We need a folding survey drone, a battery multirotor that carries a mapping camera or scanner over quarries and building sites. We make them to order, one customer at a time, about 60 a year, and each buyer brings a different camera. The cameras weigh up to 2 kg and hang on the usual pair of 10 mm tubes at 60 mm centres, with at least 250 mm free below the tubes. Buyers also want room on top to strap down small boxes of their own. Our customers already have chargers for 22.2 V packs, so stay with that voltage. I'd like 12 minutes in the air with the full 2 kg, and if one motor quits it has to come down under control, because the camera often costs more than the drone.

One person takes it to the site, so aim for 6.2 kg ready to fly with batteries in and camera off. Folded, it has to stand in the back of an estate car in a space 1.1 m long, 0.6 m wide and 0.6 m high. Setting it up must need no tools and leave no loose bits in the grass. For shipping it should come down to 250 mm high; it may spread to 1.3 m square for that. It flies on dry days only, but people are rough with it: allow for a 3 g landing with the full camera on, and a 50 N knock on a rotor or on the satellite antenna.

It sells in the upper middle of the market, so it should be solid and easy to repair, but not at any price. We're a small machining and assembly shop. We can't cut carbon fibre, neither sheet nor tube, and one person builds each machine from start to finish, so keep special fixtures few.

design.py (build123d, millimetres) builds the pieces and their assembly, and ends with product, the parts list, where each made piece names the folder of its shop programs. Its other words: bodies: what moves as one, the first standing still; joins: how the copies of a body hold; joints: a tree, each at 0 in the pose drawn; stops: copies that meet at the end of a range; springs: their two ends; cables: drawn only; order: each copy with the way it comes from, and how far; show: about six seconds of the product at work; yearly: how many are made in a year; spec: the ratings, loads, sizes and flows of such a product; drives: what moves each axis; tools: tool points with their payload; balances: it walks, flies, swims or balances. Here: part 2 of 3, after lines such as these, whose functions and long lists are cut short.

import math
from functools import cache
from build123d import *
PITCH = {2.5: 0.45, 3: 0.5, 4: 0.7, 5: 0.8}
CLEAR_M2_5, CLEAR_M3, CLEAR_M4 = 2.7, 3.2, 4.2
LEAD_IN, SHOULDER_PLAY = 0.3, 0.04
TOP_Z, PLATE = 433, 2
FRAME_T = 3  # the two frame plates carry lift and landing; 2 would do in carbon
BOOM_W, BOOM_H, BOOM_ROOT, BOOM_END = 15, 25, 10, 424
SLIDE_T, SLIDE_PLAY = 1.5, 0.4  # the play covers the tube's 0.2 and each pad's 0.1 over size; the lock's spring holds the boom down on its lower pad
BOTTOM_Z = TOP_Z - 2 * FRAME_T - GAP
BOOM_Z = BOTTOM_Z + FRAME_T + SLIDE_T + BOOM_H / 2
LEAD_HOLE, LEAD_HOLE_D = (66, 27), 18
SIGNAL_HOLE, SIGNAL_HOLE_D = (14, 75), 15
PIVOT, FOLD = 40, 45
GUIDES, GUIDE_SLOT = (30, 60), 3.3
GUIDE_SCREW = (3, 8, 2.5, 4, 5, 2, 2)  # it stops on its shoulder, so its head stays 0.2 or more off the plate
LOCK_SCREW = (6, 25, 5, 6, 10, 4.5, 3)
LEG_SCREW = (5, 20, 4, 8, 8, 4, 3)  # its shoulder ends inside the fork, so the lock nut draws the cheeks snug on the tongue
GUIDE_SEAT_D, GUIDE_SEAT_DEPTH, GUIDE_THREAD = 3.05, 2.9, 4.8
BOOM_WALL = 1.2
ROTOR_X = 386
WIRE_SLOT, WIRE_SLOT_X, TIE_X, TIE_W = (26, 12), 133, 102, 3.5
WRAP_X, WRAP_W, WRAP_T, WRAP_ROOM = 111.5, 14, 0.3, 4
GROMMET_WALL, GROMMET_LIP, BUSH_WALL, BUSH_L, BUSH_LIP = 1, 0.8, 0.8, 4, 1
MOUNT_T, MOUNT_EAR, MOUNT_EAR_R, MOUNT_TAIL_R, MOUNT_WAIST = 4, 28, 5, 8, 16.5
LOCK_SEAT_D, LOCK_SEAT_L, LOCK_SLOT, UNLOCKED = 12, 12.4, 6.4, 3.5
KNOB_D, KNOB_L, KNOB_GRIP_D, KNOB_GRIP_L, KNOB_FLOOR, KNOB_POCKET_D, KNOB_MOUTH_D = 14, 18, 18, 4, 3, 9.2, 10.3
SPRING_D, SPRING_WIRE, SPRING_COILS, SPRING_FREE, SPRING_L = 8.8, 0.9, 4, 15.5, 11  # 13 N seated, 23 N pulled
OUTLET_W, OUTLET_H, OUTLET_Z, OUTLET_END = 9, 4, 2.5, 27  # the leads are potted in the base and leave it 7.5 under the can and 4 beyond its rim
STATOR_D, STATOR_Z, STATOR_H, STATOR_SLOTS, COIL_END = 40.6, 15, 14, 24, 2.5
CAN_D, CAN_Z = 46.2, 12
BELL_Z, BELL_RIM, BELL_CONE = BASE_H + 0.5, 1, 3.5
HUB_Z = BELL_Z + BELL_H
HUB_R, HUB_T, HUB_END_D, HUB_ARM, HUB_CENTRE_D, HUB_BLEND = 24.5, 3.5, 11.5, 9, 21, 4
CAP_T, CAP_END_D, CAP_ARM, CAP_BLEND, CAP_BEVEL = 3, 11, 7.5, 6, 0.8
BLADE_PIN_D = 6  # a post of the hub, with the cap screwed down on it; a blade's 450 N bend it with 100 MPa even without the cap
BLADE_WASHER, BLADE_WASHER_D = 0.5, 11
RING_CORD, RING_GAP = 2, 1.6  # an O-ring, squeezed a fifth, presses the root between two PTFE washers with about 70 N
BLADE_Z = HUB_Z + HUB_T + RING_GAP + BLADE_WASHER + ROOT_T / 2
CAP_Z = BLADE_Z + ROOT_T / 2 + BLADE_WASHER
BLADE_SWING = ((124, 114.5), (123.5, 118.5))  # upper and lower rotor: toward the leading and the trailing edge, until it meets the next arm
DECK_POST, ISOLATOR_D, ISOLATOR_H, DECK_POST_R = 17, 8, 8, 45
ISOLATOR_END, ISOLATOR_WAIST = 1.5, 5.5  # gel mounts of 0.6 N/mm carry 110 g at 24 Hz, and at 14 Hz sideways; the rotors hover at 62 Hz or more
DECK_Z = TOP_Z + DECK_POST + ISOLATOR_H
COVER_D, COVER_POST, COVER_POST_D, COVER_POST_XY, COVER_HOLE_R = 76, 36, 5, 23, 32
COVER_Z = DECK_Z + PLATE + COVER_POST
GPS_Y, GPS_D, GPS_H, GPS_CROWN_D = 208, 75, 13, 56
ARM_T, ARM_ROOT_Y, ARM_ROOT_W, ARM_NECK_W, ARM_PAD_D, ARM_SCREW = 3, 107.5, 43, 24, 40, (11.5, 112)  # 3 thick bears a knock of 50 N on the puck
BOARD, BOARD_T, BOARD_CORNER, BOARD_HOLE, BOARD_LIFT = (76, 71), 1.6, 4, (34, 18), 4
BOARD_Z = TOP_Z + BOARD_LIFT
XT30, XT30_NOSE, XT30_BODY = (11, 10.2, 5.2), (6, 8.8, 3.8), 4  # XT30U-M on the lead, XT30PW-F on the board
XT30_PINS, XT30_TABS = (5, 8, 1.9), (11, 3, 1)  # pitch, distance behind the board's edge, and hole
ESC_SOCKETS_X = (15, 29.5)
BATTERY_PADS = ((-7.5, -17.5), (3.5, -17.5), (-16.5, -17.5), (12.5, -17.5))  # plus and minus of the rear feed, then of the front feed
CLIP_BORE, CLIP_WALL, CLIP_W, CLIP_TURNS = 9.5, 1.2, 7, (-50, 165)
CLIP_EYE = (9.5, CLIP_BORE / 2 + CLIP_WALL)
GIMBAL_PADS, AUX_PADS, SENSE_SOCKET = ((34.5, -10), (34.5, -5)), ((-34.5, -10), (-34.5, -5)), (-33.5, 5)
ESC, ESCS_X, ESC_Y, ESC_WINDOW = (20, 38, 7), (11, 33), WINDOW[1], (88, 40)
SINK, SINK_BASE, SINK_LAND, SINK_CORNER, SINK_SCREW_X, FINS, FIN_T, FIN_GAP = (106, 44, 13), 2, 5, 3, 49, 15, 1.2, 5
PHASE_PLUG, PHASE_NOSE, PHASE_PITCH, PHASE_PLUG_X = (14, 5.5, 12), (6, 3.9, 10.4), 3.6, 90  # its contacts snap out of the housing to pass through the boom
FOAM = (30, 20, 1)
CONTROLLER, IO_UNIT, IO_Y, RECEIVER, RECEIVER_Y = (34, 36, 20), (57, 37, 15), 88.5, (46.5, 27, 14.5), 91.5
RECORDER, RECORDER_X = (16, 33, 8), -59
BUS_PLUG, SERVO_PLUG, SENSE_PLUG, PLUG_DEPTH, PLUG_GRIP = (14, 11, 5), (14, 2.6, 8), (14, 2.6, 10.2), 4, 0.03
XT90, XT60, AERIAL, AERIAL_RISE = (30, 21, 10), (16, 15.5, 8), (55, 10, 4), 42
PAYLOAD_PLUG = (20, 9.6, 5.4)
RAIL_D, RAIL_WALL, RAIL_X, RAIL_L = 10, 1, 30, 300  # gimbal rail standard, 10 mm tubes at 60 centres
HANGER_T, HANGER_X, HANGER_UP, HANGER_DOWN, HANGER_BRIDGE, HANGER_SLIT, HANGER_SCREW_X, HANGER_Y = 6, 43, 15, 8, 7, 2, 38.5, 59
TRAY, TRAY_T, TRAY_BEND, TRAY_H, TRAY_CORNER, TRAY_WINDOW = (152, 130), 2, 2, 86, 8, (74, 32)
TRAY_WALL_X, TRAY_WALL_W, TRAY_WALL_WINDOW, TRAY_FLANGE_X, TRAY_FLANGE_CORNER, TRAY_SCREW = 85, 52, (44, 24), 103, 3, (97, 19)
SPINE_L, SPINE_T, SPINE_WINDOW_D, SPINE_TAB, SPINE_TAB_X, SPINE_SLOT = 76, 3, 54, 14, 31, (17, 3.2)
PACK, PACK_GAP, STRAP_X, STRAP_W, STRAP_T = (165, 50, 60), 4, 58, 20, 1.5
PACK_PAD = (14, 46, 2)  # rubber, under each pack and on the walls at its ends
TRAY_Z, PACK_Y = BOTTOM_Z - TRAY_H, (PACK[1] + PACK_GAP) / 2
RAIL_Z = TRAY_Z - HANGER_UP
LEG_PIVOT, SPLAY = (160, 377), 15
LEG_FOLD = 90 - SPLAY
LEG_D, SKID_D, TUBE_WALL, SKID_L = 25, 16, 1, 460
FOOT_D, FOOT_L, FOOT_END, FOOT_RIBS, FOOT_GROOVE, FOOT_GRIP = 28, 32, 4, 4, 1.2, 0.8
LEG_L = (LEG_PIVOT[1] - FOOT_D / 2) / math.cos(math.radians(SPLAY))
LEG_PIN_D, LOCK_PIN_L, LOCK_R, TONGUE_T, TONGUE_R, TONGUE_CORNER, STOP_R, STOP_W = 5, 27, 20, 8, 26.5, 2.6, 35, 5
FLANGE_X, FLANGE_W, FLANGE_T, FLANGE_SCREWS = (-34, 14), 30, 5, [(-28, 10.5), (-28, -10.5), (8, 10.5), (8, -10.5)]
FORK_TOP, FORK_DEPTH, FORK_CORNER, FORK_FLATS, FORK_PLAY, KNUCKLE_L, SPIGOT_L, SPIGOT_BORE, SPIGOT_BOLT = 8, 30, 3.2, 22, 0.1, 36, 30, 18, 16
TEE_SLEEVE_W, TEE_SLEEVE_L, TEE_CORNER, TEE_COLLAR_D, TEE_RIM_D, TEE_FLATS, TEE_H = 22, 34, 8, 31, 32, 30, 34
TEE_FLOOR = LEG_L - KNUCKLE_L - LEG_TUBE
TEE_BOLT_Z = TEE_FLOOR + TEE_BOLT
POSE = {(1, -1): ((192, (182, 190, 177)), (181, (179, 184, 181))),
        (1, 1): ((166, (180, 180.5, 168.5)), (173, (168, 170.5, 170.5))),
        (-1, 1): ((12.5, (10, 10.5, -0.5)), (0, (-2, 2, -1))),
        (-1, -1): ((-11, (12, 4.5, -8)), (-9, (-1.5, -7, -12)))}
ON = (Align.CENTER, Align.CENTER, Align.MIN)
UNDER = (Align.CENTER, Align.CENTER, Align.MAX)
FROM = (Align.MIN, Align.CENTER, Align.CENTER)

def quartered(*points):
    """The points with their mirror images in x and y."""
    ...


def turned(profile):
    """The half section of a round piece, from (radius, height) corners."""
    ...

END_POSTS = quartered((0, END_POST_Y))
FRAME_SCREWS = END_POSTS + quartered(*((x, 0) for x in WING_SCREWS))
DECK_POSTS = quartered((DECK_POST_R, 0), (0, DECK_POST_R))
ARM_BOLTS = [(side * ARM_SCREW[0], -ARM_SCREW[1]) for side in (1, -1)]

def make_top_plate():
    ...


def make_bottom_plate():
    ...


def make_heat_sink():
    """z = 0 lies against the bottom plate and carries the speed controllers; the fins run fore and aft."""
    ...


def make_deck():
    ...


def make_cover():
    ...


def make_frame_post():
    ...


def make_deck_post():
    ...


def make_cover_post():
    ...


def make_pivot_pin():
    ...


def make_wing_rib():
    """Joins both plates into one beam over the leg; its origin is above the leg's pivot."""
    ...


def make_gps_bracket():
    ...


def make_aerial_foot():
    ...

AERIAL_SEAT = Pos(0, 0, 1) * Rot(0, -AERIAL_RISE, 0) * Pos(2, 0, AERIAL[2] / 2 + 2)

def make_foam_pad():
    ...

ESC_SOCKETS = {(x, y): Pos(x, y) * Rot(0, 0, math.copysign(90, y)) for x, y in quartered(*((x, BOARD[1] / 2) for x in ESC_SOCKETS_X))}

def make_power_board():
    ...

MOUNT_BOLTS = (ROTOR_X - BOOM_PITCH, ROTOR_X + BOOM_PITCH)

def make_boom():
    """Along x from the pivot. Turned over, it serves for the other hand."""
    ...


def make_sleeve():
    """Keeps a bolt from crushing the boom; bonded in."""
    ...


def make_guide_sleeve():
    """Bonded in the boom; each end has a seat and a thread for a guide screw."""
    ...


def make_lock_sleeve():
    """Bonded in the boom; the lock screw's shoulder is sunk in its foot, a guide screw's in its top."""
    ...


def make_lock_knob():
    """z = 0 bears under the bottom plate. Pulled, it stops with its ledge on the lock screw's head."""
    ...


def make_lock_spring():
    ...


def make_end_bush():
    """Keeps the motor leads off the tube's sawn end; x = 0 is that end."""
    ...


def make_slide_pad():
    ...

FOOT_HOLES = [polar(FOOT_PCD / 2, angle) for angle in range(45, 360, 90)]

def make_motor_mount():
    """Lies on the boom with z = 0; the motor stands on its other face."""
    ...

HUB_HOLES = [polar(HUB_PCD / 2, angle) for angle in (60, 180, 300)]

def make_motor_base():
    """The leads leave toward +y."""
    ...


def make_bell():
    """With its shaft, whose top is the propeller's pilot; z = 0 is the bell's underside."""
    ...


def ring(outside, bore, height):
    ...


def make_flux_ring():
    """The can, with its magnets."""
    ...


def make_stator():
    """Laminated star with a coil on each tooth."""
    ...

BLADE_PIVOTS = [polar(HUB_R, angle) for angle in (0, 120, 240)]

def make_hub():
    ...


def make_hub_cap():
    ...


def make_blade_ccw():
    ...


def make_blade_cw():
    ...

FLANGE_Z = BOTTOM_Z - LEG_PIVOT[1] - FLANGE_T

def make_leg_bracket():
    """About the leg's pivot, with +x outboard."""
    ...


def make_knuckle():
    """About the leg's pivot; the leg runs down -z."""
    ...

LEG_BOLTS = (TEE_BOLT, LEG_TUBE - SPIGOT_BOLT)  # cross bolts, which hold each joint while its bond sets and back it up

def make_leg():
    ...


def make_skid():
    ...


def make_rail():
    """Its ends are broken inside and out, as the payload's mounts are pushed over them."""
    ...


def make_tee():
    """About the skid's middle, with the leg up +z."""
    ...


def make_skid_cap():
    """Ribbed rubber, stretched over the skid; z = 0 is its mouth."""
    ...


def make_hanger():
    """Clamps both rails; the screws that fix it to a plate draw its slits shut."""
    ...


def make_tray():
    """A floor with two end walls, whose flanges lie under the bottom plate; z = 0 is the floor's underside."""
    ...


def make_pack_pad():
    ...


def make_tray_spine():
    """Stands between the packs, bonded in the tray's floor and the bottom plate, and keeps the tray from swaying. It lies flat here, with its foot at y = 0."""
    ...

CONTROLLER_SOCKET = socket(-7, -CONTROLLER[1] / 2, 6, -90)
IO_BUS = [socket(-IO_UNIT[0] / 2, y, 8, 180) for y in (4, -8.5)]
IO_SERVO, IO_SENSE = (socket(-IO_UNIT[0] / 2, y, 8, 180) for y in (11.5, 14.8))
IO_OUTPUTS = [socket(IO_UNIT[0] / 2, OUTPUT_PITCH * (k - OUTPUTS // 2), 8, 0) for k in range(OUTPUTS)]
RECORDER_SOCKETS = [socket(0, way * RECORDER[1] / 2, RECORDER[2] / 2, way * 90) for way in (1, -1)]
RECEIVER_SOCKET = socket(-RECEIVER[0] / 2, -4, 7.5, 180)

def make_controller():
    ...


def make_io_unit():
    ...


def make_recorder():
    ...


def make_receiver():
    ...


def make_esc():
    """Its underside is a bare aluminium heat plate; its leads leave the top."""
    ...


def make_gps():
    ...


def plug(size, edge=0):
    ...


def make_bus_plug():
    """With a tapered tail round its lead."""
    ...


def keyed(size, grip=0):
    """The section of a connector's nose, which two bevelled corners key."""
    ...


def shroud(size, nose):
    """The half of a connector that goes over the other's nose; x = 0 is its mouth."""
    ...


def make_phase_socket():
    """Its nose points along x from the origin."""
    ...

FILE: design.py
def make_xt30_socket():
    """Its nose points along x from the board's edge; two bent pins and two tabs go through the board."""
    nose, down = keyed(XT30_NOSE), XT30[2] / 2 + BOARD_T + 0.8
    with BuildPart() as housing:
        Box(XT30_BODY, *XT30[1:], align=(Align.MAX, Align.CENTER, Align.CENTER))
        with BuildSketch(Plane.YZ):
            add(nose)
        extrude(amount=XT30_NOSE[0])
        with Locations((-XT30_TABS[1], 0, 0)):
            Box(1.2, XT30_TABS[0] + 1.2, 1)
        with Locations(*((-XT30_PINS[1] - 1, side * XT30_PINS[0] / 2, 0) for side in (1, -1))):
            Box(XT30_PINS[1] - 1, XT30_PINS[2], 1, align=FROM)
        for pitch, behind, hole in (XT30_PINS, XT30_TABS):
            with Locations(*((-behind, side * pitch / 2, 0) for side in (1, -1))):
                Cylinder(hole / 2 - 0.15, down, align=UNDER)
    return housing.part


def power_plug(size, male):
    """XT series, along x from its leads; two bevelled edges key it."""
    length, width, thick = size
    with BuildPart() as housing:
        Box(*size, align=FROM)
        chamfer(housing.edges().filter_by(Axis.X).group_by(Axis.Y)[-1], thick * 0.3)
        with Locations((length / 3, 0, thick / 2), (length / 3, 0, -thick / 2)):
            Box(0.8, width, 0.8, mode=Mode.SUBTRACT)
        mouth = Plane.YZ.offset(length)
        if male:
            with BuildSketch(mouth) as shroud:
                Rectangle(width - 2, thick - 2)
                chamfer(shroud.vertices().group_by(Axis.X)[-1], thick * 0.25)
            extrude(amount=-length * 0.4, mode=Mode.SUBTRACT)
        with BuildSketch(mouth.offset(-1 if male else 0)):
            with GridLocations(width / 2, 0, 2, 1):
                Circle(thick * 0.225)
        extrude(amount=-length * 0.4, mode=Mode.ADD if male else Mode.SUBTRACT)
    return housing.part


def make_pack():
    with BuildPart() as pack:
        Box(*PACK, align=ON)
        fillet(pack.edges().filter_by(Axis.X), 3)
    return pack.part


def band(inside, thick, width, corner):
    """A closed strap about the x axis."""
    with BuildPart() as loop:
        with BuildSketch(Plane.YZ):
            RectangleRounded(inside[0] + 2 * thick, inside[1] + 2 * thick, corner + thick)
            RectangleRounded(*inside, corner, mode=Mode.SUBTRACT)
        extrude(amount=width / 2, both=True)
    return loop.part


def make_grommet():
    """Oval; the wall that it lines lies above z = 0."""
    with BuildPart() as grommet:
        for z, thick, grown in ((-GROMMET_LIP, GROMMET_LIP, 2), (0, BOOM_WALL, 0), (BOOM_WALL, GROMMET_LIP, 2)):
            with BuildSketch(Plane.XY.offset(z)):
                SlotOverall(*(size + grown for size in WIRE_SLOT))
                SlotOverall(*(size - 2 * GROMMET_WALL for size in WIRE_SLOT), mode=Mode.SUBTRACT)
            extrude(amount=thick)
    return grommet.part


def make_cord_clip():
    """P-clip about its screw; the leads pass along y."""
    with BuildPart() as clip:
        with BuildSketch(Plane.XZ):
            with Locations(CLIP_EYE):
                Circle(CLIP_EYE[1])
            with Locations((-CLIP_W / 2, 0)):
                Rectangle(CLIP_EYE[0] + CLIP_W / 2, 2 * CLIP_WALL, align=Align.MIN)
            with Locations(CLIP_EYE):
                Circle(CLIP_BORE / 2, mode=Mode.SUBTRACT)
        extrude(amount=CLIP_W / 2, both=True)
        Hole(CLEAR_M3 / 2)
    return clip.part


def make_isolator():
    """Waisted gel bobbin with an M3 stud below and an M3 thread above."""
    r, top = ISOLATOR_D / 2, ISOLATOR_H - ISOLATOR_END
    with BuildPart() as bobbin:
        with BuildSketch(Plane.XZ):
            with BuildLine():
                Polyline((r, top), (r, ISOLATOR_H), (0, ISOLATOR_H), (0, 0), (r, 0), (r, ISOLATOR_END))
                ThreePointArc((r, ISOLATOR_END), (ISOLATOR_WAIST / 2, ISOLATOR_H / 2), (r, top))
            make_face()
        revolve(axis=Axis.Z)
        Cylinder(3 / 2, 6, align=UNDER)
        with Locations((0, 0, ISOLATOR_H)):
            Hole(3 / 2, 5)
    return bobbin.part


def make_lock_pin():
    """Push-button ball-lock pin; z = 0 is the underside of its head."""
    section = turned([(0, 13), (2, 13), (2, 10), (6, 10), (6, 7), (4, 5), (4, 0), (LEG_PIN_D / 2 - 0.03, 0), (LEG_PIN_D / 2 - 0.03, 1 - LOCK_PIN_L), (LEG_PIN_D / 2 - 0.8, -LOCK_PIN_L), (0, -LOCK_PIN_L)])
    with BuildPart() as pin:
        revolve(section, Axis.Z)
    return pin.part


# ---------------------------------------------------------------- standard parts

@cache
def screw(kind, d, length):
    """z = 0 is the face that bears; the shank points to -z."""
    tip = [(d / 2, 0.12 * d - length), (0.38 * d, -length), (0, -length)]
    head, key = {"button": ([(0, 0.55 * d), (0.4 * d, 0.55 * d), (0.7 * d, 0.38 * d), (0.87 * d, 0.22 * d), (0.95 * d, 0.08 * d), (0.95 * d, 0), (d / 2, 0)], {3: 2, 4: 2.5}),
                 "cap": ([(0, d), (0.82 * d, d), (0.9 * d, 0.9 * d), (0.9 * d, 0), (d / 2, 0)], {2.5: 2, 3: 2.5}),
                 "flat": ([(0, 0), (1.12 * d, 0), (d / 2, -0.62 * d)], {3: 2})}[kind]
    section = turned(head + tip)
    with BuildPart() as one:
        revolve(section, Axis.Z)
        with BuildSketch(Plane.XY.offset(head[0][1])):
            RegularPolygon(key[d] / 2, 6, major_radius=False)
        extrude(amount=-0.37 * d, mode=Mode.SUBTRACT)
    return one.part


def shoulder_screw(shoulder, length, d, thread, head, high, key):
    """z = 0 is the underside of the head."""
    r, tip = (shoulder - SHOULDER_PLAY) / 2, -length - thread
    section = turned([(0, high), (head / 2 - 0.4, high), (head / 2, high - 0.4), (head / 2, 0), (r, 0), (r, -length), (d / 2, -length), (d / 2, tip + 0.12 * d), (0.38 * d, tip), (0, tip)])
    with BuildPart() as one:
        revolve(section, Axis.Z)
        with BuildSketch(Plane.XY.offset(high)):
            RegularPolygon(key / 2, 6, major_radius=False)
        extrude(amount=-0.6 * high, mode=Mode.SUBTRACT)
    return one.part


def lock_nut(d, flats, hexagon, height):
    with BuildPart() as nut:
        with BuildSketch():
            RegularPolygon(flats / 2, 6, major_radius=False)
        extrude(amount=hexagon)
        with Locations((0, 0, hexagon)):
            Cone(0.475 * flats, 0.4 * flats, height - hexagon, align=ON)
        Hole(d / 2)
    return nut.part


def make_o_ring():
    with BuildPart() as o_ring:
        Torus((BLADE_PIN_D + RING_CORD) / 2, RING_CORD / 2)
    return o_ring.part


# ---------------------------------------------------------------- where each copy sits, and the order of assembly

UP, DOWN, OVER = (0, 0, 1), (0, 0, -1), Rot(180, 0, 0)
places, bodies = {}, {"frame": []}
joins, joints, stops, springs, drives, cables, order = [], [], [], [], [], [], []


def put(piece, place, body="frame"):
    """Sets one copy, and gives its name."""
    places.setdefault(piece, []).append(place)
    copy = f"{piece}-{len(places[piece])}"
    bodies.setdefault(body, []).append(copy)
    return copy


def spot(place, *point):
    return [round(v, 3) for v in (place * Pos(*point)).position]


def heading(place, *way):
    return [round(b - a, 6) for a, b in zip(place.position, (place * Pos(*way)).position)]


def fit(steps, copies, way=None, travel=60, **how):
    copies = [copies] if isinstance(copies, str) else list(copies)
    steps.append({"put": copies, **({"from": list(way), "travel": travel} if way else {}), **how})
    return copies[0] if len(copies) == 1 else copies


def aside(steps, name, own_steps, way, travel):
    """A sub-assembly that is built on the bench and then fitted."""
    steps.append({"group": name, "steps": own_steps})
    fit(steps, "@" + name, way, travel)


def tape(steps, piece, place, on, way=UP):
    """Sticks a unit down on a pad of double-sided foam."""
    pad = fit(steps, put("Foam pad", place), way)
    unit = fit(steps, put(piece, place * Pos(0, 0, FOAM[2])), way)
    joins.extend([[pad, on, "glue"], [unit, pad, "glue"]])
    return unit


def plug_in(steps, piece, place, unit, body="frame", way=1):
    copy = fit(steps, put(piece, place, body), heading(place, way, 0, 0), 8)
    joins.append([copy, unit, "press"])
    return copy


def lead(d, finish, *runs):
    """A cable through corners that are rounded to over three diameters; runs are (body, corners), or plain corners on the frame."""
    corners = [(run[0], Vector(*p)) for run in runs for run in [run if isinstance(run[0], str) else ("frame", [run])] for p in run[1]]
    legs = [b[1] - a[1] for a, b in zip(corners, corners[1:])]
    want = [0, *(3.3 * d * math.tan(math.radians(a.get_angle(b)) / 2) for a, b in zip(legs, legs[1:])), 0]
    share = [leg.length / max(a + b, 1e-6) for leg, a, b in zip(legs, want, want[1:])]
    through = [(corners[0][0], corners[0][1], legs[0])]
    for k in range(1, len(legs)):
        cut = want[k] * min(share[k - 1], share[k], 1.6)
        through += [(corners[k][0], corners[k][1] + leg.normalized() * way * cut, leg) for leg, way in ((legs[k - 1], -1), (legs[k], 1))]
    through.append((corners[-1][0], corners[-1][1], legs[-1]))
    through = [b for a, b in zip([None] + through, through) if not a or (b[1] - a[1]).length > 0.3]
    cables.append({"d": d, "finish": finish, "through": [[body, [round(v, 2) for v in p], [round(v, 3) for v in way.normalized()]] for body, p, way in through]})


# Bottom plate with its posts, ribs, leg brackets and speed controllers
bottom_plate = fit(order, put("Bottom plate", Pos(0, 0, BOTTOM_Z)))
PIVOTS = quartered((PIVOT, PIVOT))
fit(order, [put("Frame post", Pos(x, y, BOTTOM_Z + FRAME_T)) for x, y in END_POSTS], UP)
fit(order, [put("Wing rib", Rot(0, 0, turn) * Pos(LEG_PIVOT[0], 0, BOTTOM_Z + FRAME_T)) for turn in (0, 180)], UP)
fit(order, [put("Screw M3x10", Pos(x, y, BOTTOM_Z) * OVER) for x, y in FRAME_SCREWS], DOWN)
fit(order, [put("Pivot pin", Pos(x, y, BOTTOM_Z + FRAME_T)) for x, y in PIVOTS], UP)
fit(order, [put("Screw M4x10", Pos(x, y, BOTTOM_Z) * OVER) for x, y in PIVOTS], DOWN)
HIPS = {name: Rot(0, 0, turn) * Pos(LEG_PIVOT[0], 0, LEG_PIVOT[1]) for name, turn in (("right", 0), ("left", 180))}
brackets = dict(zip(HIPS, fit(order, [put("Leg bracket", hip) for hip in HIPS.values()], DOWN)))
fit(order, [put("Screw M3x16", hip * Pos(x, y, FLANGE_Z) * OVER) for hip in HIPS.values() for x, y in FLANGE_SCREWS], DOWN, 25)

for side in (1, -1):
    steps = []
    sink = fit(steps, put("Heat sink", Pos(0, side * ESC_Y, BOTTOM_Z)))
    joins.extend([esc, sink, "glue"] for esc in fit(steps, [put("Speed controller", Pos(x, side * ESC_Y, BOTTOM_Z)) for x, _ in quartered(*((x, 0) for x in ESCS_X))], UP))
    aside(order, sink + " with controllers", steps, DOWN, 40)
fit(order, [put("Screw M3x8", Pos(x, y, BOTTOM_Z + FRAME_T)) for x, y in quartered((SINK_SCREW_X, ESC_Y))], UP)

LOW_AERIAL = Pos(-50, -93, BOTTOM_Z + FRAME_T + AERIAL[2] / 2) * Rot(0, 0, -92)
joins.append([fit(order, put("Aerial", LOW_AERIAL), UP), bottom_plate, "glue"])


def motor(boom, rotor, seat, facing, turn):
    """One motor on its mount; seat is the mount's face on the boom. Gives the steps, the stator and the can."""
    foot, back, steps = seat * Pos(0, 0, MOUNT_T), heading(seat, 0, 0, -1), []
    _, stator, can, _ = fit(steps, [put("Motor base", foot * facing, boom), put("Stator", foot * Pos(0, 0, STATOR_Z), boom),
                                    put("Flux ring", foot * turn * Pos(0, 0, CAN_Z), rotor), put("Bell", foot * turn * Pos(0, 0, BELL_Z), rotor)])
    fit(steps, put("Motor mount", seat, boom), back)
    fit(steps, [put("Motor screw", seat * Pos(x, y) * OVER, boom) for x, y in FOOT_HOLES], back)
    return steps, stator, can


def propeller(rotor, boom, spun, hand, colour, directions):
    """Three blades on the posts of their hub, under its cap: built and balanced on the bench, then screwed to the bell. Notes each blade's angle from straight."""
    steps, out = [], heading(spun, 0, 0, 1)

    def on_posts(piece, z):
        return [put(piece, spun * Pos(x, y, z), rotor) for x, y in BLADE_PIVOTS]

    fit(steps, put(colour + " hub", spun * Pos(0, 0, HUB_Z), rotor))
    fit(steps, on_posts("Blade O-ring", HUB_Z + HUB_T + RING_GAP / 2), out)
    washers = fit(steps, on_posts("Blade washer", HUB_Z + HUB_T + RING_GAP), out)
    centre, roots = Vector(*spot(spun, 0, 0, BLADE_Z)), []
    for k, direction in enumerate(directions):
        arm = k if out[2] > 0 else -k % 3
        at = Vector(*spot(spun, *BLADE_PIVOTS[arm], BLADE_Z))
        folded = (direction - math.degrees(math.atan2((at - centre).Y, (at - centre).X)) + 180) % 360 - 180
        name = f"{rotor} blade {k + 1}"
        copy = put("Blade CCW" if hand > 0 else "Blade CW", Pos(at) * Rot(0, 0, direction), name)
        roots.append((folded * hand * out[2], copy, arm))
        straight[name] = round(-folded, 1)
        ahead, behind = BLADE_SWING[out[2] < 0]
        joints.append({"name": name, "type": "hinge", "on": rotor, "moves": name, "at": spot(Pos(at), 0, 0, 0), "axis": UP,
                       "range": sorted(round(swing - folded, 1) for swing in (hand * ahead, -hand * behind)), "holds_by": [washers[arm], copy], "after": {boom + " lock": UNLOCKED, boom: opened[boom]}})
    washers = on_posts("Blade washer", CAP_Z - BLADE_WASHER)
    for _, copy, arm in sorted(roots):
        fit(steps, copy, out)
        fit(steps, washers[arm], out)
    beside = heading(spun, -CAP_END_D, 0, 0) if out[2] < 0 else None  # on a lower rotor a folded blade's trailing edge lies over the cap
    fit(steps, put(colour + " hub cap", spun * Pos(0, 0, CAP_Z), rotor), **({"path": [beside, [0, 0, -40]]} if beside else {"way": out}))
    fit(steps, on_posts("Blade screw", CAP_Z + CAP_T), out)
    aside(propeller_steps, rotor + " propeller", steps, out, 60)
    fit(propeller_steps, [put("Hub screw", spun * Pos(x, y, HUB_Z + HUB_T), rotor) for x, y in HUB_HOLES], out)


# Booms with their motors and locks
opened, straight, spins, propeller_steps, BOOMS = {}, {}, {}, [], {}
GUIDE_HEAD_Z = BOOM_H / 2 - GUIDE_SEAT_DEPTH + GUIDE_SCREW[1]
PHASE_Y, PHASE_Z = (BOOM_W + PHASE_PLUG[1]) / 2, (BOOM_H - PHASE_PLUG[2]) / 2
for (sx, sy), rotors in POSE.items():
    corner = ("front " if sy > 0 else "rear ") + ("right" if sx > 0 else "left")
    boom, outer = corner + " boom", sx * sy
    root = BOOMS[boom] = Pos(sx * PIVOT, sy * PIVOT, BOOM_Z) * Rot(0, 0, 0 if sx > 0 else 180)
    opened[boom] = outer * FOLD
    steps = []
    handed = root * (OVER if outer > 0 else Rot(0, 0, 0))
    tube_copy = fit(steps, put("Boom", handed, boom))
    grommet = fit(steps, put("Grommet", handed * Pos(WIRE_SLOT_X, -BOOM_W / 2, 0) * Rot(-90, 0, 0), boom), heading(handed, 0, -1, 0), 10)
    bush = fit(steps, put("End bush", root * Pos(BOOM_END, 0, 0), boom), heading(root, 1, 0, 0), 10)
    joins.extend([[grommet, tube_copy, "snap"], [bush, tube_copy, "glue"]])
    sleeves = zip(("Guide sleeve", "Lock sleeve", "Crush sleeve", "Crush sleeve"), GUIDES + MOUNT_BOLTS)
    joins.extend([sleeve, tube_copy, "glue"] for sleeve in fit(steps, [put(piece, root * Pos(x, 0, -BOOM_H / 2), boom) for piece, x in sleeves], UP))
    for level, way, (phase, directions) in zip(("upper", "lower"), (1, -1), rotors):
        rotor, hand = f"{corner} {level} rotor", outer * way
        seat = root * Pos(ROTOR_X, 0, way * BOOM_H / 2) * (Rot(0, 0, 0) if way > 0 else OVER)
        turn = Rot(0, 0, way * (phase - (0 if sx > 0 else 180)))
        motor_steps, stator, can = motor(boom, rotor, seat, Rot(0, 0, 0 if hand > 0 else 180), turn)
        aside(steps, rotor + " motor", motor_steps, (0, 0, way), 60)
        joints.append({"name": rotor, "type": "hinge", "on": boom, "moves": rotor, "at": spot(seat, 0, 0, 0), "axis": UP})
        drives.append({"joint": rotor, "by": [stator, can], "rated": 0.45, "peak": 0.7, "speed": 6300 * 6})
        spins[rotor] = hand
        propeller(rotor, boom, seat * Pos(0, 0, MOUNT_T) * turn, hand, "Black" if sy > 0 else "Red", directions)
    fit(steps, [put("Bolt M3x40", root * Pos(x, 0, BOOM_H / 2 + MOUNT_T), boom) for x in MOUNT_BOLTS], UP)
    fit(steps, [put("Lock nut M3", root * Pos(x, 0, -BOOM_H / 2 - MOUNT_T) * OVER, boom) for x in MOUNT_BOLTS], DOWN)
    couplings = [root * Pos(PHASE_PLUG_X, outer * PHASE_Y, way * PHASE_Z) for way in (1, -1)]
    phase_plugs = fit(steps, [put("Phase plug", place, boom) for place in couplings], heading(root, 0, outer, 0), 20)
    tie = fit(steps, put("Cable tie", root * Pos(TIE_X, outer * PHASE_PLUG[1] / 2, 0), boom), in_place="tied")
    joins.extend([tie, copy, "tie"] for copy in (tube_copy, *phase_plugs))
    joins.append([fit(steps, put("Lead wrap", root * Pos(WRAP_X, outer * WRAP_ROOM / 2, 0), boom), in_place="wound"), tube_copy, "glue"])
    fit(order, put("Slide pad", root * Pos(0, 0, -BOOM_H / 2 - SLIDE_T), boom), UP)
    aside(order, boom, steps, UP, 120)
    fit(order, put("Slide pad", root * Pos(0, 0, BOOM_H / 2), boom), UP)
    for place, copy in zip(couplings, phase_plugs):
        plug_in(order, "Phase socket", place, copy, boom, -1)
    fit(order, put("Guide screw", root * Pos(GUIDES[0], 0, -GUIDE_HEAD_Z) * OVER, boom), DOWN, 20)
    seat = root * Pos(GUIDES[1], 0, BOTTOM_Z - BOOM_Z)
    head = seat * Pos(0, 0, -KNOB_FLOOR - SPRING_L)
    knob = fit(order, put("Lock knob", seat, boom + " lock"), DOWN, 30)
    spring = fit(order, put("Lock spring", head, boom), DOWN, 30)
    lock_screw = fit(order, put("Lock screw", head * OVER, boom), DOWN, 50)
    springs.append({"copy": spring, "from": [boom, spot(head, 0, 0, 0)], "to": [boom + " lock", spot(head, 0, 0, SPRING_L)]})
    joints[:0] = [{"name": boom, "type": "hinge", "on": "frame", "moves": boom, "at": spot(root, 0, 0, 0), "axis": UP, "range": sorted((0, opened[boom])),
                   "after": {boom + " lock": UNLOCKED}, "holds_by": [knob, bottom_plate]},
                  {"name": boom + " lock", "type": "slide", "on": boom, "moves": boom + " lock", "at": spot(seat, 0, 0, 0), "axis": DOWN, "range": [0, UNLOCKED]}]
    stops.extend({"joint": boom + " lock", "at": at, "between": [knob, copy]} for at, copy in ((0, bottom_plate), (UNLOCKED, lock_screw)))

# Battery tray with the payload rails
steps, rail_steps = [], []
rails = fit(rail_steps, [put("Rail", Pos(x, -RAIL_L / 2, RAIL_Z) * Rot(-90, 0, 0)) for x in (RAIL_X, -RAIL_X)])
for side in (1, -1):
    hanger = fit(rail_steps, put("Hanger", Pos(0, side * HANGER_Y, RAIL_Z)), (0, side, 0), 150)
    joins.extend([hanger, rail, "clamp"] for rail in rails)
tray = fit(steps, put("Tray", Pos(0, 0, TRAY_Z)))
PACK_Z = TRAY_Z + TRAY_T + PACK_PAD[2]
pads = fit(steps, [put("Pack pad", Pos(x, y, TRAY_Z + TRAY_T)) for x, y in quartered((STRAP_X, PACK_Y))], UP, 20)
for side in (1, -1):
    wall = Pos(side * TRAY_WALL_X, 0, PACK_Z + PACK[2] / 2) * Rot(0, -side * 90, 0) * Rot(0, 0, 90)
    pads = pads + fit(steps, [put("Pack pad", wall * Pos(way * (TRAY_WALL_W - PACK_PAD[0]) / 2, 0)) for way in (1, -1)], (-side, 0, 0), 20)
joins.extend([pad, tray, "glue"] for pad in pads)
aside(steps, "rails", rail_steps, DOWN, 60)
fit(steps, [put("Screw M3x25", Pos(x, y, TRAY_Z + TRAY_T)) for x, y in quartered((HANGER_SCREW_X, HANGER_Y))], UP)
spine = fit(steps, put("Tray spine", Pos(0, SPINE_T / 2, TRAY_Z + TRAY_T) * Rot(90, 0, 0)), UP, 100)
joins.extend([spine, copy, "glue"] for copy in (tray, bottom_plate))
aside(order, "tray", steps, DOWN, 100)
fit(order, [put("Screw M3x10", Pos(x, y, BOTTOM_Z + FRAME_T)) for x, y in quartered(TRAY_SCREW)], UP)
fit(order, [put("Lock nut M3", Pos(x, y, BOTTOM_Z - TRAY_T) * OVER) for x, y in quartered(TRAY_SCREW)], DOWN, 12)

# Top plate with the distribution board
steps = []
top_plate = fit(steps, put("Top plate", Pos(0, 0, TOP_Z - FRAME_T)))
fit(steps, [put("Board spacer", Pos(x, y, TOP_Z)) for x, y in quartered(BOARD_HOLE)], UP)
PAD_Z, board_steps = BOARD_Z + BOARD_T, []
ESC_PLUGS = {at: Pos(0, 0, PAD_Z + XT30[2] / 2) * place for at, place in ESC_SOCKETS.items()}
power_board = fit(board_steps, put("Power board", Pos(0, 0, BOARD_Z)))
esc_sockets = fit(board_steps, [put("XT30 socket", place) for place in ESC_PLUGS.values()], UP)
joins.extend([copy, power_board, "solder"] for copy in esc_sockets)
aside(steps, "power board", board_steps, UP, 60)
CLIPS = [Pos(side * BOARD_HOLE[0], side * BOARD_HOLE[1], PAD_Z + BOARD_LIFT) * Rot(0, 0, turn) for side, turn in zip((-1, 1), CLIP_TURNS)]
fit(steps, [put("Board spacer", clip * Pos(0, 0, -BOARD_LIFT)) for clip in CLIPS], UP)
fit(steps, [put("Cord grip", clip) for clip in CLIPS], UP)
fit(steps, [put("Screw M3x20", clip * Pos(0, 0, 2 * CLIP_WALL)) for clip in CLIPS], UP)
fit(steps, [put("Screw M3x16", Pos(side * BOARD_HOLE[0], -side * BOARD_HOLE[1], PAD_Z)) for side in (-1, 1)], UP)
fit(steps, [put("Lock nut M3", Pos(x, y, TOP_Z - FRAME_T) * OVER) for x, y in quartered(BOARD_HOLE)], DOWN)
fit(steps, [put("Deck post", Pos(x, y, TOP_Z)) for x, y in DECK_POSTS], UP)
fit(steps, [put("Screw M3x8", Pos(x, y, TOP_Z - FRAME_T) * OVER) for x, y in DECK_POSTS], DOWN)
gps_bracket = fit(steps, put("GPS bracket", Pos(0, 0, TOP_Z)), UP)
fit(steps, [put("Screw M3x12", Pos(x, y, TOP_Z + ARM_T)) for x, y in ARM_BOLTS], UP)
fit(steps, [put("Lock nut M3", Pos(x, y, TOP_Z - FRAME_T) * OVER) for x, y in ARM_BOLTS], DOWN)
aside(order, "top plate", steps, UP, 100)
fit(order, [put("Screw M3x10", Pos(x, y, TOP_Z + (ARM_T if y < 0 else 0))) for x, y in FRAME_SCREWS], UP)
fit(order, [put("Screw M4x10", Pos(x, y, TOP_Z)) for x, y in PIVOTS], UP)
for boom, root in BOOMS.items():
    _, guide = fit(order, [put("Guide screw", root * Pos(x, 0, GUIDE_HEAD_Z), boom) for x in GUIDES], UP)
    stops.extend({"joint": boom, "at": at, "between": [guide, top_plate]} for at in (0, opened[boom]))
for place, copy in zip(ESC_PLUGS.values(), esc_sockets):
    plug_in(order, "XT30 plug", place, copy)

# Avionics
IO_AT, RECEIVER_AT = Pos(0, IO_Y, TOP_Z + FOAM[2]), Pos(0, -RECEIVER_Y, TOP_Z + FOAM[2])
CONTROLLER_AT, RECORDER_AT = Pos(0, 0, DECK_Z + PLATE + FOAM[2]), Pos(RECORDER_X, 0, DECK_Z + PLATE)
io_unit = tape(order, "Input and output unit", Pos(0, IO_Y, TOP_Z), top_plate)
for piece, sockets in (("Bus plug", IO_BUS), ("Servo plug", [IO_SERVO]), ("Sense plug", [IO_SENSE]), ("Output plug", IO_OUTPUTS)):
    for place in sockets:
        plug_in(order, piece, IO_AT * place, io_unit)
plug_in(order, "Servo plug", RECEIVER_AT * RECEIVER_SOCKET, tape(order, "Receiver", Pos(0, -RECEIVER_Y, TOP_Z), top_plate))
tape(order, "GPS puck", Pos(0, -GPS_Y, TOP_Z + ARM_T), gps_bracket)
AERIAL_FOOT = Pos(46, -93, TOP_Z) * Rot(0, 0, -68)
aerial_foot = fit(order, put("Aerial foot", AERIAL_FOOT), UP)
joins.extend([[aerial_foot, top_plate, "glue"], [fit(order, put("Aerial", AERIAL_FOOT * AERIAL_SEAT), heading(AERIAL_FOOT * AERIAL_SEAT, 1, 0, 0), 30), aerial_foot, "glue"]])
fit(order, [put("Isolator", Pos(x, y, TOP_Z + DECK_POST)) for x, y in DECK_POSTS], UP)
steps = []
deck = fit(steps, put("Deck", Pos(0, 0, DECK_Z)))
COVER_POSTS = quartered((COVER_POST_XY, COVER_POST_XY))
fit(steps, [put("Cover post", Pos(x, y, DECK_Z + PLATE)) for x, y in COVER_POSTS], UP)
fit(steps, [put("Screw M3x8", Pos(x, y, DECK_Z) * OVER) for x, y in COVER_POSTS], DOWN)
aside(order, "deck", steps, UP, 60)
fit(order, [put("Screw M3x6", Pos(x, y, DECK_Z + PLATE)) for x, y in DECK_POSTS], UP)
plug_in(order, "Bus plug", CONTROLLER_AT * CONTROLLER_SOCKET, tape(order, "Flight controller", Pos(0, 0, DECK_Z + PLATE), deck))
recorder = fit(order, put("Recorder", RECORDER_AT), UP)
joins.append([recorder, deck, "glue"])
for place in RECORDER_SOCKETS:
    plug_in(order, "Bus plug", RECORDER_AT * place, recorder)
fit(order, put("Cover", Pos(0, 0, COVER_Z)), UP)
fit(order, [put("Screw M3x8", Pos(x, y, COVER_Z + PLATE)) for x, y in COVER_POSTS], UP)

# Legs
for side, hip in HIPS.items():
    leg, pin, steps = side + " leg", side + " lock pin", []
    knee = hip * Rot(0, -SPLAY, 0)
    foot, along, across = knee * Pos(0, 0, -LEG_L), heading(knee, 0, 0, 1), heading(knee, 1, 0, 0)
    tee = fit(steps, put("Tee", foot, leg))
    skid = fit(steps, put("Skid", foot * Rot(90, 0, 0) * Pos(0, 0, -SKID_L / 2), leg), (0, 1, 0), SKID_L)
    strut = fit(steps, put("Leg", foot * Pos(0, 0, TEE_FLOOR), leg), along)
    knuckle = fit(steps, put("Knuckle", knee, leg), along)
    joins.extend([[skid, tee, "glue"], [strut, tee, "glue"], [knuckle, strut, "glue"]])
    for bolt, z, grip in (("Bolt M3x30", 0, TEE_SLEEVE_W), ("Bolt M3x35", TEE_BOLT_Z, TEE_FLATS), ("Bolt M3x30", TEE_FLOOR + LEG_BOLTS[1], LEG_D)):
        fit(steps, put(bolt, foot * Pos(grip / 2, 0, z) * Rot(0, 90, 0), leg), across)
        fit(steps, put("Lock nut M3", foot * Pos(-grip / 2, 0, z) * Rot(0, -90, 0), leg), [-v for v in across], 20)
    for end in (1, -1):
        mouth = foot * Rot(end * 90, 0, 0) * Pos(0, 0, SKID_L / 2 + FOOT_END - FOOT_L)
        joins.append([fit(steps, put("Skid cap", mouth, leg), heading(mouth, 0, 0, 1)), skid, "press"])
    aside(order, leg, steps, [-v for v in along], 80)
    axis = heading(hip, 0, -1, 0)
    fit(order, put("Leg bolt", knee * Pos(0, -FORK_FLATS / 2, 0) * Rot(90, 0, 0), leg), axis)
    fit(order, put("Lock nut M4", knee * Pos(0, FORK_FLATS / 2, 0) * Rot(-90, 0, 0), leg), [-v for v in axis], 20)
    lock = fit(order, put("Lock pin", knee * Pos(0, -FORK_FLATS / 2, -LOCK_R) * Rot(90, 0, 0), pin), axis)
    clear = {name: value for boom, angle in opened.items() if side in boom for name, value in ((boom + " lock", UNLOCKED), (boom, angle))}
    joints.append({"name": leg, "type": "hinge", "on": "frame", "moves": leg, "at": spot(hip, 0, 0, 0), "axis": axis, "range": [0, LEG_FOLD], "lifted": True,
                   "after": {pin: LOCK_PIN_L, **clear}, "holds_by": [lock, brackets[side]]})
    joints.append({"name": pin, "type": "slide", "on": leg, "moves": pin, "at": spot(knee, 0, 0, -LOCK_R), "axis": axis, "range": [0, LOCK_PIN_L], "comes_out": True})
    stops.extend({"joint": leg, "at": at, "between": [knuckle, brackets[side]]} for at in (0, LEG_FOLD))

# Propellers, battery and loose plugs
order += propeller_steps
PACKS_AT = [Rot(0, 0, turn) * Pos(0, PACK_Y, PACK_Z) for turn in (0, 180)]
STOWED = (0, PACK[1] / 2 + XT90[2] / 2 + 3, PACK[2] / 3)  # each pack's socket hangs beside it
PACK_SOCKETS = [place * Pos(*STOWED) * Rot(0, 0, 180) * Rot(90, 0, 0) for place in PACKS_AT]
for place, socket_at in zip(PACKS_AT, PACK_SOCKETS):
    pack = fit(order, put("Battery pack", place), heading(place, 0, 1, 0), 260)
    for side in (1, -1):
        strap = fit(order, put("Battery strap", place * Pos(side * STRAP_X, 0, (PACK[2] - PACK_PAD[2] - TRAY_T) / 2)), in_place="threaded")
        joins.extend([strap, copy, "tie"] for copy in (pack, tray))
    fit(order, put("XT90 socket", socket_at), heading(place, 0, 1, 0), 200)
REAR_FEED = Pos(-51, -82, 460) * Rot(0, 0, -90) * Rot(0, -32, 0) * Rot(-35, 0, 0)
FRONT_FEED = Pos(42, 84, 463) * Rot(0, 0, 107) * Rot(0, -18, 0)
GIMBAL_POWER = Pos(37, -154, 366) * Rot(0, 0, -20) * Rot(0, 15, 0)
AUX_POWER = Pos(-2, -175, 380) * Rot(0, 0, -90)
GIMBAL_SIGNAL = Pos(26.5, -141, 393) * Rot(0, 0, -90) * Rot(90, 0, 0)

for piece, loose_ends in (("XT90 plug", (REAR_FEED, FRONT_FEED)), ("XT60 socket", [GIMBAL_POWER]), ("Payload socket", [AUX_POWER]), ("Gimbal plug", [GIMBAL_SIGNAL])):
    for place in loose_ends:
        fit(order, put(piece, place), heading(place, 1, 0, 0), 10)

# Supply rails
#   22.2 V: two 6S 8 Ah packs in parallel, 40 A in hover, 135 A at full throttle. Each pack - 10 AWG pair - XT90-S socket - XT90 plug - 10 AWG pair -
#     cord grip - board; so each plug carries 68 A of its 90. The front pack comes up round the right of the frame, the rear pack round the left.
#     They are drawn unplugged. Unplugging both is the stop, and cuts every drive. On the board: shunts R1 to R6 - bus.
#   Bus - XT30 socket on the board - XT30 plug - 16 AWG pair - each 40 A speed controller - three 18 AWG phases - phase socket and plug on the boom's side -
#     through the boom - its motor (5 A in hover, 17 A at full throttle, 25 A at most). No brakes or encoders.
#     Unplugged, four controllers come out downward on their heat sink, whose two screws are reached through the top plate's windows.
#   5 V 3 A: board U1 - sense lead (with the voltage and current readings) - input and output unit - controller, recorder, GPS puck and receiver.
#   12 V 2 A: board U2, fuse F1 - right XT60, for the gimbal. 22.2 V 5 A: fuse F2 - latching socket in the middle, for the payload; no other plug fits it.
#   Signals: outputs 1 to 8 - a plug and twin lead to each speed controller; output 9 - gimbal plug; receiver - S.BUS lead; white bus leads; two aerial leads.
PLUS, MINUS, WHITE, RED_WIRE = "#e2581f plastic", "black rubber", "white plastic", "#b03a2e plastic"
PHASE_D, ESC_LEAD_D, MAIN_D, SIGNAL_D = 2.3, 3, 5, 1.3
ESC_TOP, CEILING_Z = BOTTOM_Z + ESC[2], TOP_Z - FRAME_T - 6
PHASE_EXIT_Y = ESC_Y - 9  # the phase leads hang free from the controller to the boom's side, outside its swing


def back(place, reach, across=0, length=0):
    """The end of a lead at a plug, and the corner behind it."""
    return [spot(place, length, across, 0), spot(place, length + reach, across, 0)]


for n, (boom, (sx, sy)) in enumerate(zip(BOOMS, POSE)):
    def mirrored(*points):
        return [(sx * x, sy * y, z) for x, y, z in points]

    def on_boom(*points):
        return boom, mirrored(*((PIVOT + x, PIVOT + y, BOOM_Z + z) for x, y, z in points))

    for level, way in ((0, 1), (1, -1)):
        esc_x = ESCS_X[level]
        for k in range(3):
            x, slot = esc_x + 5 * way * (1 - k), WIRE_SLOT_X + 5 * (k - 1)
            bunch_z, pin_z = way * (3.8 + 2.5 * (k - 1)), way * (PHASE_Z + PHASE_PITCH * (k - 1))
            lead(PHASE_D, MINUS, *mirrored((x, PHASE_EXIT_Y, ESC_TOP), (x + 3, PHASE_EXIT_Y, BOOM_Z + bunch_z)),
                 on_boom((PHASE_PLUG_X - 30, PHASE_Y, pin_z), (PHASE_PLUG_X - PHASE_PLUG[0], PHASE_Y, pin_z)))
            across, out_z, inner_z = 2.5 * (1 - k), way * (BOOM_H / 2 + MOUNT_T + OUTLET_Z), way * (6.3 - 2.5 * k)
            lead(PHASE_D, MINUS, on_boom((PHASE_PLUG_X + PHASE_PLUG[0], PHASE_Y, pin_z), (slot - 12, PHASE_Y, pin_z), (slot - 4, PHASE_Y, way * 2.6), (slot + 3, 3, way * 2.6), (slot + 12, 3, inner_z),
                                         (MOUNT_BOLTS[0] - 30, 4, inner_z), (BOOM_END + 10, 4, inner_z), (BOOM_END + 10, 20, inner_z + way * 2),
                                         (ROTOR_X + across, OUTLET_END + 15 - across, out_z), (ROTOR_X + across, OUTLET_END, out_z)))
        for k, finish in enumerate((PLUS, MINUS)[::sx * sy]):
            pin, x, rise = XT30_PINS[0] * (0.5 - k), 32 + 3.4 * (2 * level + 1 - k), 3.5 * (1 - level)
            pad = ESC_SOCKETS_X[level] + pin
            lead(ESC_LEAD_D, finish, *mirrored((esc_x + pin, ESC_Y + 4, ESC_TOP), (esc_x + pin, ESC_Y + 4, ESC_TOP + 7), (x, ESC_Y, CEILING_Z), (x, ESC_Y - 7 - 2 * (1 - k), PAD_Z + 2 + rise),
                                               (pad, 55 + 2 * k, PAD_Z + XT30[2] / 2), (pad, BOARD[1] / 2 + XT30[0], PAD_Z + XT30[2] / 2)))
        output = 2 * n + level
        pin, slot = spot(IO_AT * IO_OUTPUTS[output], SERVO_PLUG[0], 0, 0), 72 + 1.4 * output
        y, z = ESC_Y + 8 + 1.4 * output, CEILING_Z - 3 - 1.4 * output
        drop = [pin, (54, pin[1], pin[2]), (48, slot, 435), (48, slot, z), (42, y, z)]
        run = [] if sy > 0 else [(0, y, z), (0, -y, z)]
        lead(SIGNAL_D, WHITE, *drop, *run, *mirrored((esc_x, y, z), (esc_x, y, ESC_TOP)))

for k, (way, finish) in enumerate(((1, PLUS), (-1, MINUS))):
    pin, rear, front = way * XT90[1] / 4, CLIP_EYE[0] - way * (CLIP_BORE - MAIN_D) / 2, CLIP_EYE[0] + way * (CLIP_BORE - MAIN_D) / 2
    lead(MAIN_D, finish, (*BATTERY_PADS[k], PAD_Z + MAIN_D / 2), *(spot(CLIPS[0], rear, y, CLIP_EYE[1]) for y in (11, -11)), *back(REAR_FEED, -14, -pin)[::-1])
    lead(MAIN_D, finish, (*BATTERY_PADS[2 + k], PAD_Z + MAIN_D / 2), *[(-8, -5, PAD_Z + 8)] * (way > 0), *(spot(CLIPS[1], front, y, CLIP_EYE[1]) for y in (20, -11)),
         (44 - way * 5, 52, DECK_Z - 5), *back(FRONT_FEED, -12, pin)[::-1])
    for place, socket_at in zip(PACKS_AT, PACK_SOCKETS):
        end, z = PACK[0] / 2, STOWED[2] + pin
        lead(MAIN_D, finish, *(spot(place, x, y, z) for x, y in ((end, 5), (end + 22, 5), (end + 22, STOWED[1] + 6), (end - 20, STOWED[1] + 6), (20, STOWED[1]))), spot(socket_at, 0, pin, 0))
for k, finish in enumerate((PLUS, MINUS)):
    pin, z = (1 - 2 * k) * XT60[1] / 4, PAD_Z + ESC_LEAD_D / 2
    x, y = LEAD_HOLE[0] + 1, -LEAD_HOLE[1] + 3.5 * k
    lead(ESC_LEAD_D, finish, (*GIMBAL_PADS[k], z), (44, GIMBAL_PADS[k][1] - 2, z + 3), (46 + 2 * k, -41 + 3 * k, z + 7), (x, y - 6, z + 9), (x, y, z - 8), (x, y, BOTTOM_Z - 13 - 3.5 * k), (60 - 3 * k, -60, 383), (52 - 12 * k, -100, 383),
         (48 - 10 * k, -127, 381), *back(GIMBAL_POWER, -13, pin)[::-1])
    lead(ESC_LEAD_D, finish, (*AUX_PADS[k], z), (-48, AUX_PADS[k][1] - 7, z + 5), (-x, y, z + 6), (-x, y, BOTTOM_Z - 13 - 3.5 * k), (-60 + 3 * k, -60, 383), (-42 + 4 * k, -103 + 2 * k, 383),
         (-33 + 4 * k, -124 + 3 * k, 383), (-6 + 5 * k, -138 + 3 * k, 382), *back(AUX_POWER, -12, -pin * PAYLOAD_PLUG[1] / XT60[1])[::-1])


def tail(place, plug_size, reach):
    return back(place, reach, length=plug_size[0])


lead(3, WHITE, *tail(CONTROLLER_AT * CONTROLLER_SOCKET, BUS_PLUG, 13), (-70, -54, 466), (-73, 0, 466), (-70, 62, 458), (-55, 91, 444), tail(IO_AT * IO_BUS[0], BUS_PLUG, 0)[0])
lead(3, WHITE, *tail(RECORDER_AT * RECORDER_SOCKETS[0], BUS_PLUG, 6), (-67, 52, 461), *tail(IO_AT * IO_BUS[1], BUS_PLUG, 22)[::-1])
lead(2.5, WHITE, *tail(RECORDER_AT * RECORDER_SOCKETS[1], BUS_PLUG, 13), (-38, -46, 453), (-20, -50, 451), (-14, -60, 446), (-SIGNAL_HOLE[0], -72, 439), (-SIGNAL_HOLE[0], -76, 425), (18, -98, 425),
     (26, -122, 425), (21, -136, 440), (6, -151, 441), (3, -GPS_Y + GPS_D / 2 + 8, TOP_Z + ARM_T + FOAM[2] + 5))
RECEIVER_WAY = [*tail(RECEIVER_AT * RECEIVER_SOCKET, SERVO_PLUG, 7), (-34, -79, 451), (-14, -55, 453), (36, -55, 452), (55, -40, 441), (54, 20, 435), (46, 53, 435), (-37, 51, 435), (-37, 54, 457),
                (-46, 92, 455), (-53, 100, 446), tail(IO_AT * IO_SERVO, SERVO_PLUG, 0)[0]]
for k, finish in enumerate((MINUS, RED_WIRE, WHITE)):
    lead(SIGNAL_D, finish, *((x, y, z + (k - 1) * SIGNAL_D) for x, y, z in RECEIVER_WAY))
lead(2.5, RED_WIRE, (*SENSE_SOCKET, PAD_Z + 6), (*SENSE_SOCKET, PAD_Z + 16), (-42, 58, 453), (-62, 92, 450), (-56, 106, 444), tail(IO_AT * IO_SENSE, SENSE_PLUG, 0)[0])
pin = tail(IO_AT * IO_OUTPUTS[-1], SERVO_PLUG, 0)[0]
lead(2.5, "#5560a8 plastic", pin, (60, pin[1], pin[2] + 3), (50.5, 80, 445), (50.5, 80, CEILING_Z - 15), (42, 101, CEILING_Z - 15), (0, 101, CEILING_Z - 15), (0, -99, CEILING_Z - 15), (26, -112, CEILING_Z - 15),
     *back(GIMBAL_SIGNAL, -12)[::-1])
RECEIVER_END = RECEIVER[0] / 2
lead(1.2, MINUS, (RECEIVER_END, -84, 444), (57, -84, 446), (57, -72, 440), *back(AERIAL_FOOT * Pos(AERIAL_SEAT.position), -17)[::-1])
lead(1.2, MINUS, (RECEIVER_END, -86, 441), (33, -86, 441), (33, -86, 427.5), (-46, -86, 427.5), (-54, -82, 406), spot(LOW_AERIAL, 0, 0, 0))

if __name__ == "__main__":
    def copies(piece, shape):
        return [place * shape for place in places[piece]]

    hub, hub_cap = make_hub(), make_hub_cap()
    assembly = Compound(children=[
        *copies("Bottom plate", make_bottom_plate()),  # Bottom plate
        *copies("Top plate", make_top_plate()),  # Top plate
        *copies("Frame post", make_frame_post()),  # Frame post
        *copies("Wing rib", make_wing_rib()),  # Wing rib
        *copies("Pivot pin", make_pivot_pin()),  # Pivot pin
        *copies("Deck", make_deck()),  # Deck
        *copies("Deck post", make_deck_post()),  # Deck post
        *copies("Cover", make_cover()),  # Cover
        *copies("Cover post", make_cover_post()),  # Cover post
        *copies("GPS bracket", make_gps_bracket()),  # GPS bracket
        *copies("Aerial foot", make_aerial_foot()),  # Aerial foot
        *copies("Foam pad", make_foam_pad()),  # Foam pad
        *copies("Heat sink", make_heat_sink()),  # Heat sink
        *copies("Power board", make_power_board()),  # Power board
        *copies("Boom", make_boom()),  # Boom
        *copies("Crush sleeve", make_sleeve()),  # Crush sleeve
        *copies("Guide sleeve", make_guide_sleeve()),  # Guide sleeve
        *copies("Lock sleeve", make_lock_sleeve()),  # Lock sleeve
        *copies("Lock knob", make_lock_knob()),  # Lock knob
        *copies("Lock spring", make_lock_spring()),  # Lock spring
        *copies("End bush", make_end_bush()),  # End bush
        *copies("Slide pad", make_slide_pad()),  # Slide pad
        *copies("Motor mount", make_motor_mount()),  # Motor mount
        *copies("Motor base", make_motor_base()),  # Motor base
        *copies("Bell", make_bell()),  # Bell
        *copies("Flux ring", make_flux_ring()),  # Flux ring
        *copies("Stator", make_stator()),  # Stator
        *copies("Red hub", hub),  # Red hub
        *copies("Black hub", hub),  # Black hub
        *copies("Red hub cap", hub_cap),  # Red hub cap
        *copies("Black hub cap", hub_cap),  # Black hub cap
        *copies("Blade CCW", make_blade_ccw()),  # Blade CCW
        *copies("Blade CW", make_blade_cw()),  # Blade CW
        *copies("Leg bracket", make_leg_bracket()),  # Leg bracket
        *copies("Knuckle", make_knuckle()),  # Knuckle
        *copies("Leg", make_leg()),  # Leg
        *copies("Tee", make_tee()),  # Tee
        *copies("Skid", make_skid()),  # Skid
        *copies("Skid cap", make_skid_cap()),  # Skid cap
        *copies("Rail", make_rail()),  # Rail
        *copies("Hanger", make_hanger()),  # Hanger
        *copies("Tray", make_tray()),  # Tray
        *copies("Tray spine", make_tray_spine()),  # Tray spine
        *copies("Pack pad", make_pack_pad()),  # Pack pad
        *copies("Flight controller", make_controller()),  # Flight controller
        *copies("Input and output unit", make_io_unit()),  # Input and output unit
        *copies("Recorder", make_recorder()),  # Recorder
        *copies("Receiver", make_receiver()),  # Receiver
        *copies("GPS puck", make_gps()),  # GPS puck
        *copies("Aerial", plug(AERIAL, 1)),  # Aerial
        *copies("Speed controller", make_esc()),  # Speed controller
        *copies("Battery pack", make_pack()),  # Battery pack
        *copies("Grommet", make_grommet()),  # Grommet
        *copies("Cord grip", make_cord_clip()),  # Cord grip
        *copies("Battery strap", band((PACK[1], PACK[2] + PACK_PAD[2] + TRAY_T), STRAP_T, STRAP_W, 0.1)),  # Battery strap
        *copies("Cable tie", band((BOOM_W + PHASE_PLUG[1], BOOM_H), 1, TIE_W, 0.1)),  # Cable tie
        *copies("Lead wrap", band((BOOM_W + WRAP_ROOM, BOOM_H), WRAP_T, WRAP_W, 0.1)),  # Lead wrap
        *copies("XT90 plug", power_plug(XT90, True)),  # XT90 plug
        *copies("XT90 socket", power_plug(XT90, False)),  # XT90 socket
        *copies("XT60 socket", power_plug(XT60, False)),  # XT60 socket
        *copies("XT30 socket", make_xt30_socket()),  # XT30 socket
        *copies("XT30 plug", shroud(XT30, XT30_NOSE)),  # XT30 plug
        *copies("Phase socket", make_phase_socket()),  # Phase socket
        *copies("Phase plug", shroud(PHASE_PLUG, PHASE_NOSE)),  # Phase plug
        *copies("Payload socket", plug(PAYLOAD_PLUG, 0.8)),  # Payload socket
        *copies("Bus plug", make_bus_plug()),  # Bus plug
        *copies("Gimbal plug", plug((14, 10, 6), 1)),  # Gimbal plug
        *copies("Servo plug", plug(SERVO_PLUG)),  # Servo plug
        *copies("Sense plug", plug(SENSE_PLUG)),  # Sense plug
        *copies("Output plug", plug(SERVO_PLUG)),  # Output plug
        *copies("Isolator", make_isolator()),  # Isolator
        *copies("Board spacer", ring(6, CLEAR_M3, BOARD_LIFT)),  # Board spacer
        *copies("Lock pin", make_lock_pin()),  # Lock pin
        *copies("Blade washer", ring(BLADE_WASHER_D, BLADE_PIN_D + 0.2, BLADE_WASHER)),  # Blade washer
        *copies("Blade O-ring", make_o_ring()),  # Blade O-ring
        *copies("Blade screw", screw("button", 3, 12)),  # Blade screw
        *copies("Guide screw", shoulder_screw(*GUIDE_SCREW)),  # Guide screw
        *copies("Lock screw", shoulder_screw(*LOCK_SCREW)),  # Lock screw
        *copies("Hub screw", screw("cap", 2.5, 8)),  # Hub screw
        *copies("Motor screw", screw("flat", 3, 10)),  # Motor screw
        *copies("Screw M3x6", screw("button", 3, 6)),  # Screw M3x6
        *copies("Screw M3x8", screw("button", 3, 8)),  # Screw M3x8
        *copies("Screw M3x10", screw("button", 3, 10)),  # Screw M3x10
        *copies("Screw M3x12", screw("button", 3, 12)),  # Screw M3x12
        *copies("Screw M3x16", screw("button", 3, 16)),  # Screw M3x16
        *copies("Screw M3x20", screw("button", 3, 20)),  # Screw M3x20
        *copies("Screw M3x25", screw("button", 3, 25)),  # Screw M3x25
        *copies("Bolt M3x30", screw("button", 3, 30)),  # Bolt M3x30
        *copies("Bolt M3x35", screw("button", 3, 35)),  # Bolt M3x35
        *copies("Bolt M3x40", screw("cap", 3, 40)),  # Bolt M3x40
        *copies("Screw M4x10", screw("button", 4, 10)),  # Screw M4x10
        *copies("Leg bolt", shoulder_screw(*LEG_SCREW)),  # Leg bolt
        *copies("Lock nut M3", lock_nut(3, 5.5, 2.4, 4)),  # Lock nut M3
        *copies("Lock nut M4", lock_nut(4, 7, 3.2, 5)),  # Lock nut M4
    ])

CARBON, BLACK, RED, BRIGHT, BLACK_STEEL = "#3b4149 plastic", "#1e1f22 anodised", "#b8231c anodised", "aluminium", "blackened steel"
LAMINATE, AL_6061, AL_7075 = "phenolic laminate", "aluminium 6061-T6", "aluminium 7075-T6"

PAIR_THRUST, LANDING, RAIL_LOAD = 42, 130, 30  # N: the two rotors of one boom at full throttle; one leg, and one rail, in a landing of 3 g with full payload
MOTOR = "brushless outrunner motor 4114, balanced, with 500 mm leads, 320 rpm/V, 22.2 V 25 A"


def made(folder, material, finish):
    return {"folder": folder, "material": material, "finish": finish}


def unit(name, material, finish, grams, **more):
    return {"bought": name, "material": material, "finish": finish, "grams": grams, **more}


def thread(male, d, start, end, at=(0, 0)):
    return {"male": male, "d": d, "pitch": PITCH[d], "from": [*at, start], "to": [*at, end]}


def shouldered(sizes, grams, finish):
    shoulder, length, d, threaded = sizes[:4]
    return unit(f"shoulder screw {shoulder} x {length}, M{d} x {threaded}, alloy steel 12.9, plated", "steel", finish, grams, threads=[thread(True, d, -length, -length - threaded)])


outer_blades = {name: angle for name, angle in straight.items() if abs(angle) > 60}
for joint in joints:
    if joint["name"] in straight:
        joint["after"] |= {name: angle for name, angle in straight.items() if name.startswith(joint["on"]) and name != joint["name"]}

product = {
    "name": "Folding coaxial X8 survey multirotor",
    "yearly": 60,
    "pieces": {
        "Bottom plate": made("bottom_plate", LAMINATE, CARBON),
        "Top plate": made("top_plate", LAMINATE, CARBON),
        "Frame post": made("frame_post", AL_6061, BLACK),
        "Wing rib": made("wing_rib", AL_6061, BLACK),
        "Pivot pin": made("pivot_pin", "stainless steel 303", "stainless steel"),
        "Deck": made("deck", LAMINATE, CARBON),
        "Deck post": made("deck_post", AL_6061, BLACK),
        "Cover": made("cover", LAMINATE, CARBON),
        "Cover post": made("cover_post", AL_6061, BRIGHT),
        "GPS bracket": made("gps_bracket", AL_6061, BRIGHT),
        "Aerial foot": made("aerial_foot", "PA12", "black plastic"),
        "Foam pad": made("foam_pad", "foam", "dark grey plastic"),
        "Heat sink": made("heat_sink", AL_6061, BLACK),
        "Power board": made("power_board", "FR4", "green plastic"),
        "Boom": made("boom", AL_6061, BLACK),
        "Crush sleeve": made("crush_sleeve", AL_6061, BRIGHT),
        "Guide sleeve": made("guide_sleeve", AL_6061, BRIGHT),
        "Lock sleeve": made("lock_sleeve", AL_6061, BRIGHT),
        "Lock knob": made("lock_knob", AL_6061, BLACK),
        "Lock spring": made("lock_spring", "stainless steel 304", "stainless steel"),
        "End bush": made("end_bush", "PA12", "black plastic"),
        "Slide pad": made("slide_pad", "acetal (POM)", "black plastic"),
        "Motor mount": made("motor_mount", AL_6061, BRIGHT),
        "Red hub": made("hub", AL_7075, RED),
        "Black hub": made("hub", AL_7075, BLACK),
        "Red hub cap": made("hub_cap", AL_7075, RED),
        "Black hub cap": made("hub_cap", AL_7075, BLACK),
        "Blade CCW": made("blade_ccw", "PA6-GF30", "#3d444c plastic"),
        "Blade CW": made("blade_cw", "PA6-GF30", "#3d444c plastic"),
        "Leg bracket": made("leg_bracket", AL_6061, BLACK),
        "Knuckle": made("knuckle", AL_6061, BLACK),
        "Leg": made("leg", AL_6061, BLACK),
        "Tee": made("tee", AL_6061, BLACK),
        "Skid": made("skid", AL_6061, BLACK),
        "Skid cap": made("skid_cap", "silicone", "#d2502d plastic"),
        "Rail": made("rail", AL_6061, BLACK),
        "Hanger": made("hanger", AL_6061, BLACK),
        "Tray": made("tray", "aluminium 5052-H32", BLACK),
        "Tray spine": made("tray_spine", LAMINATE, CARBON),
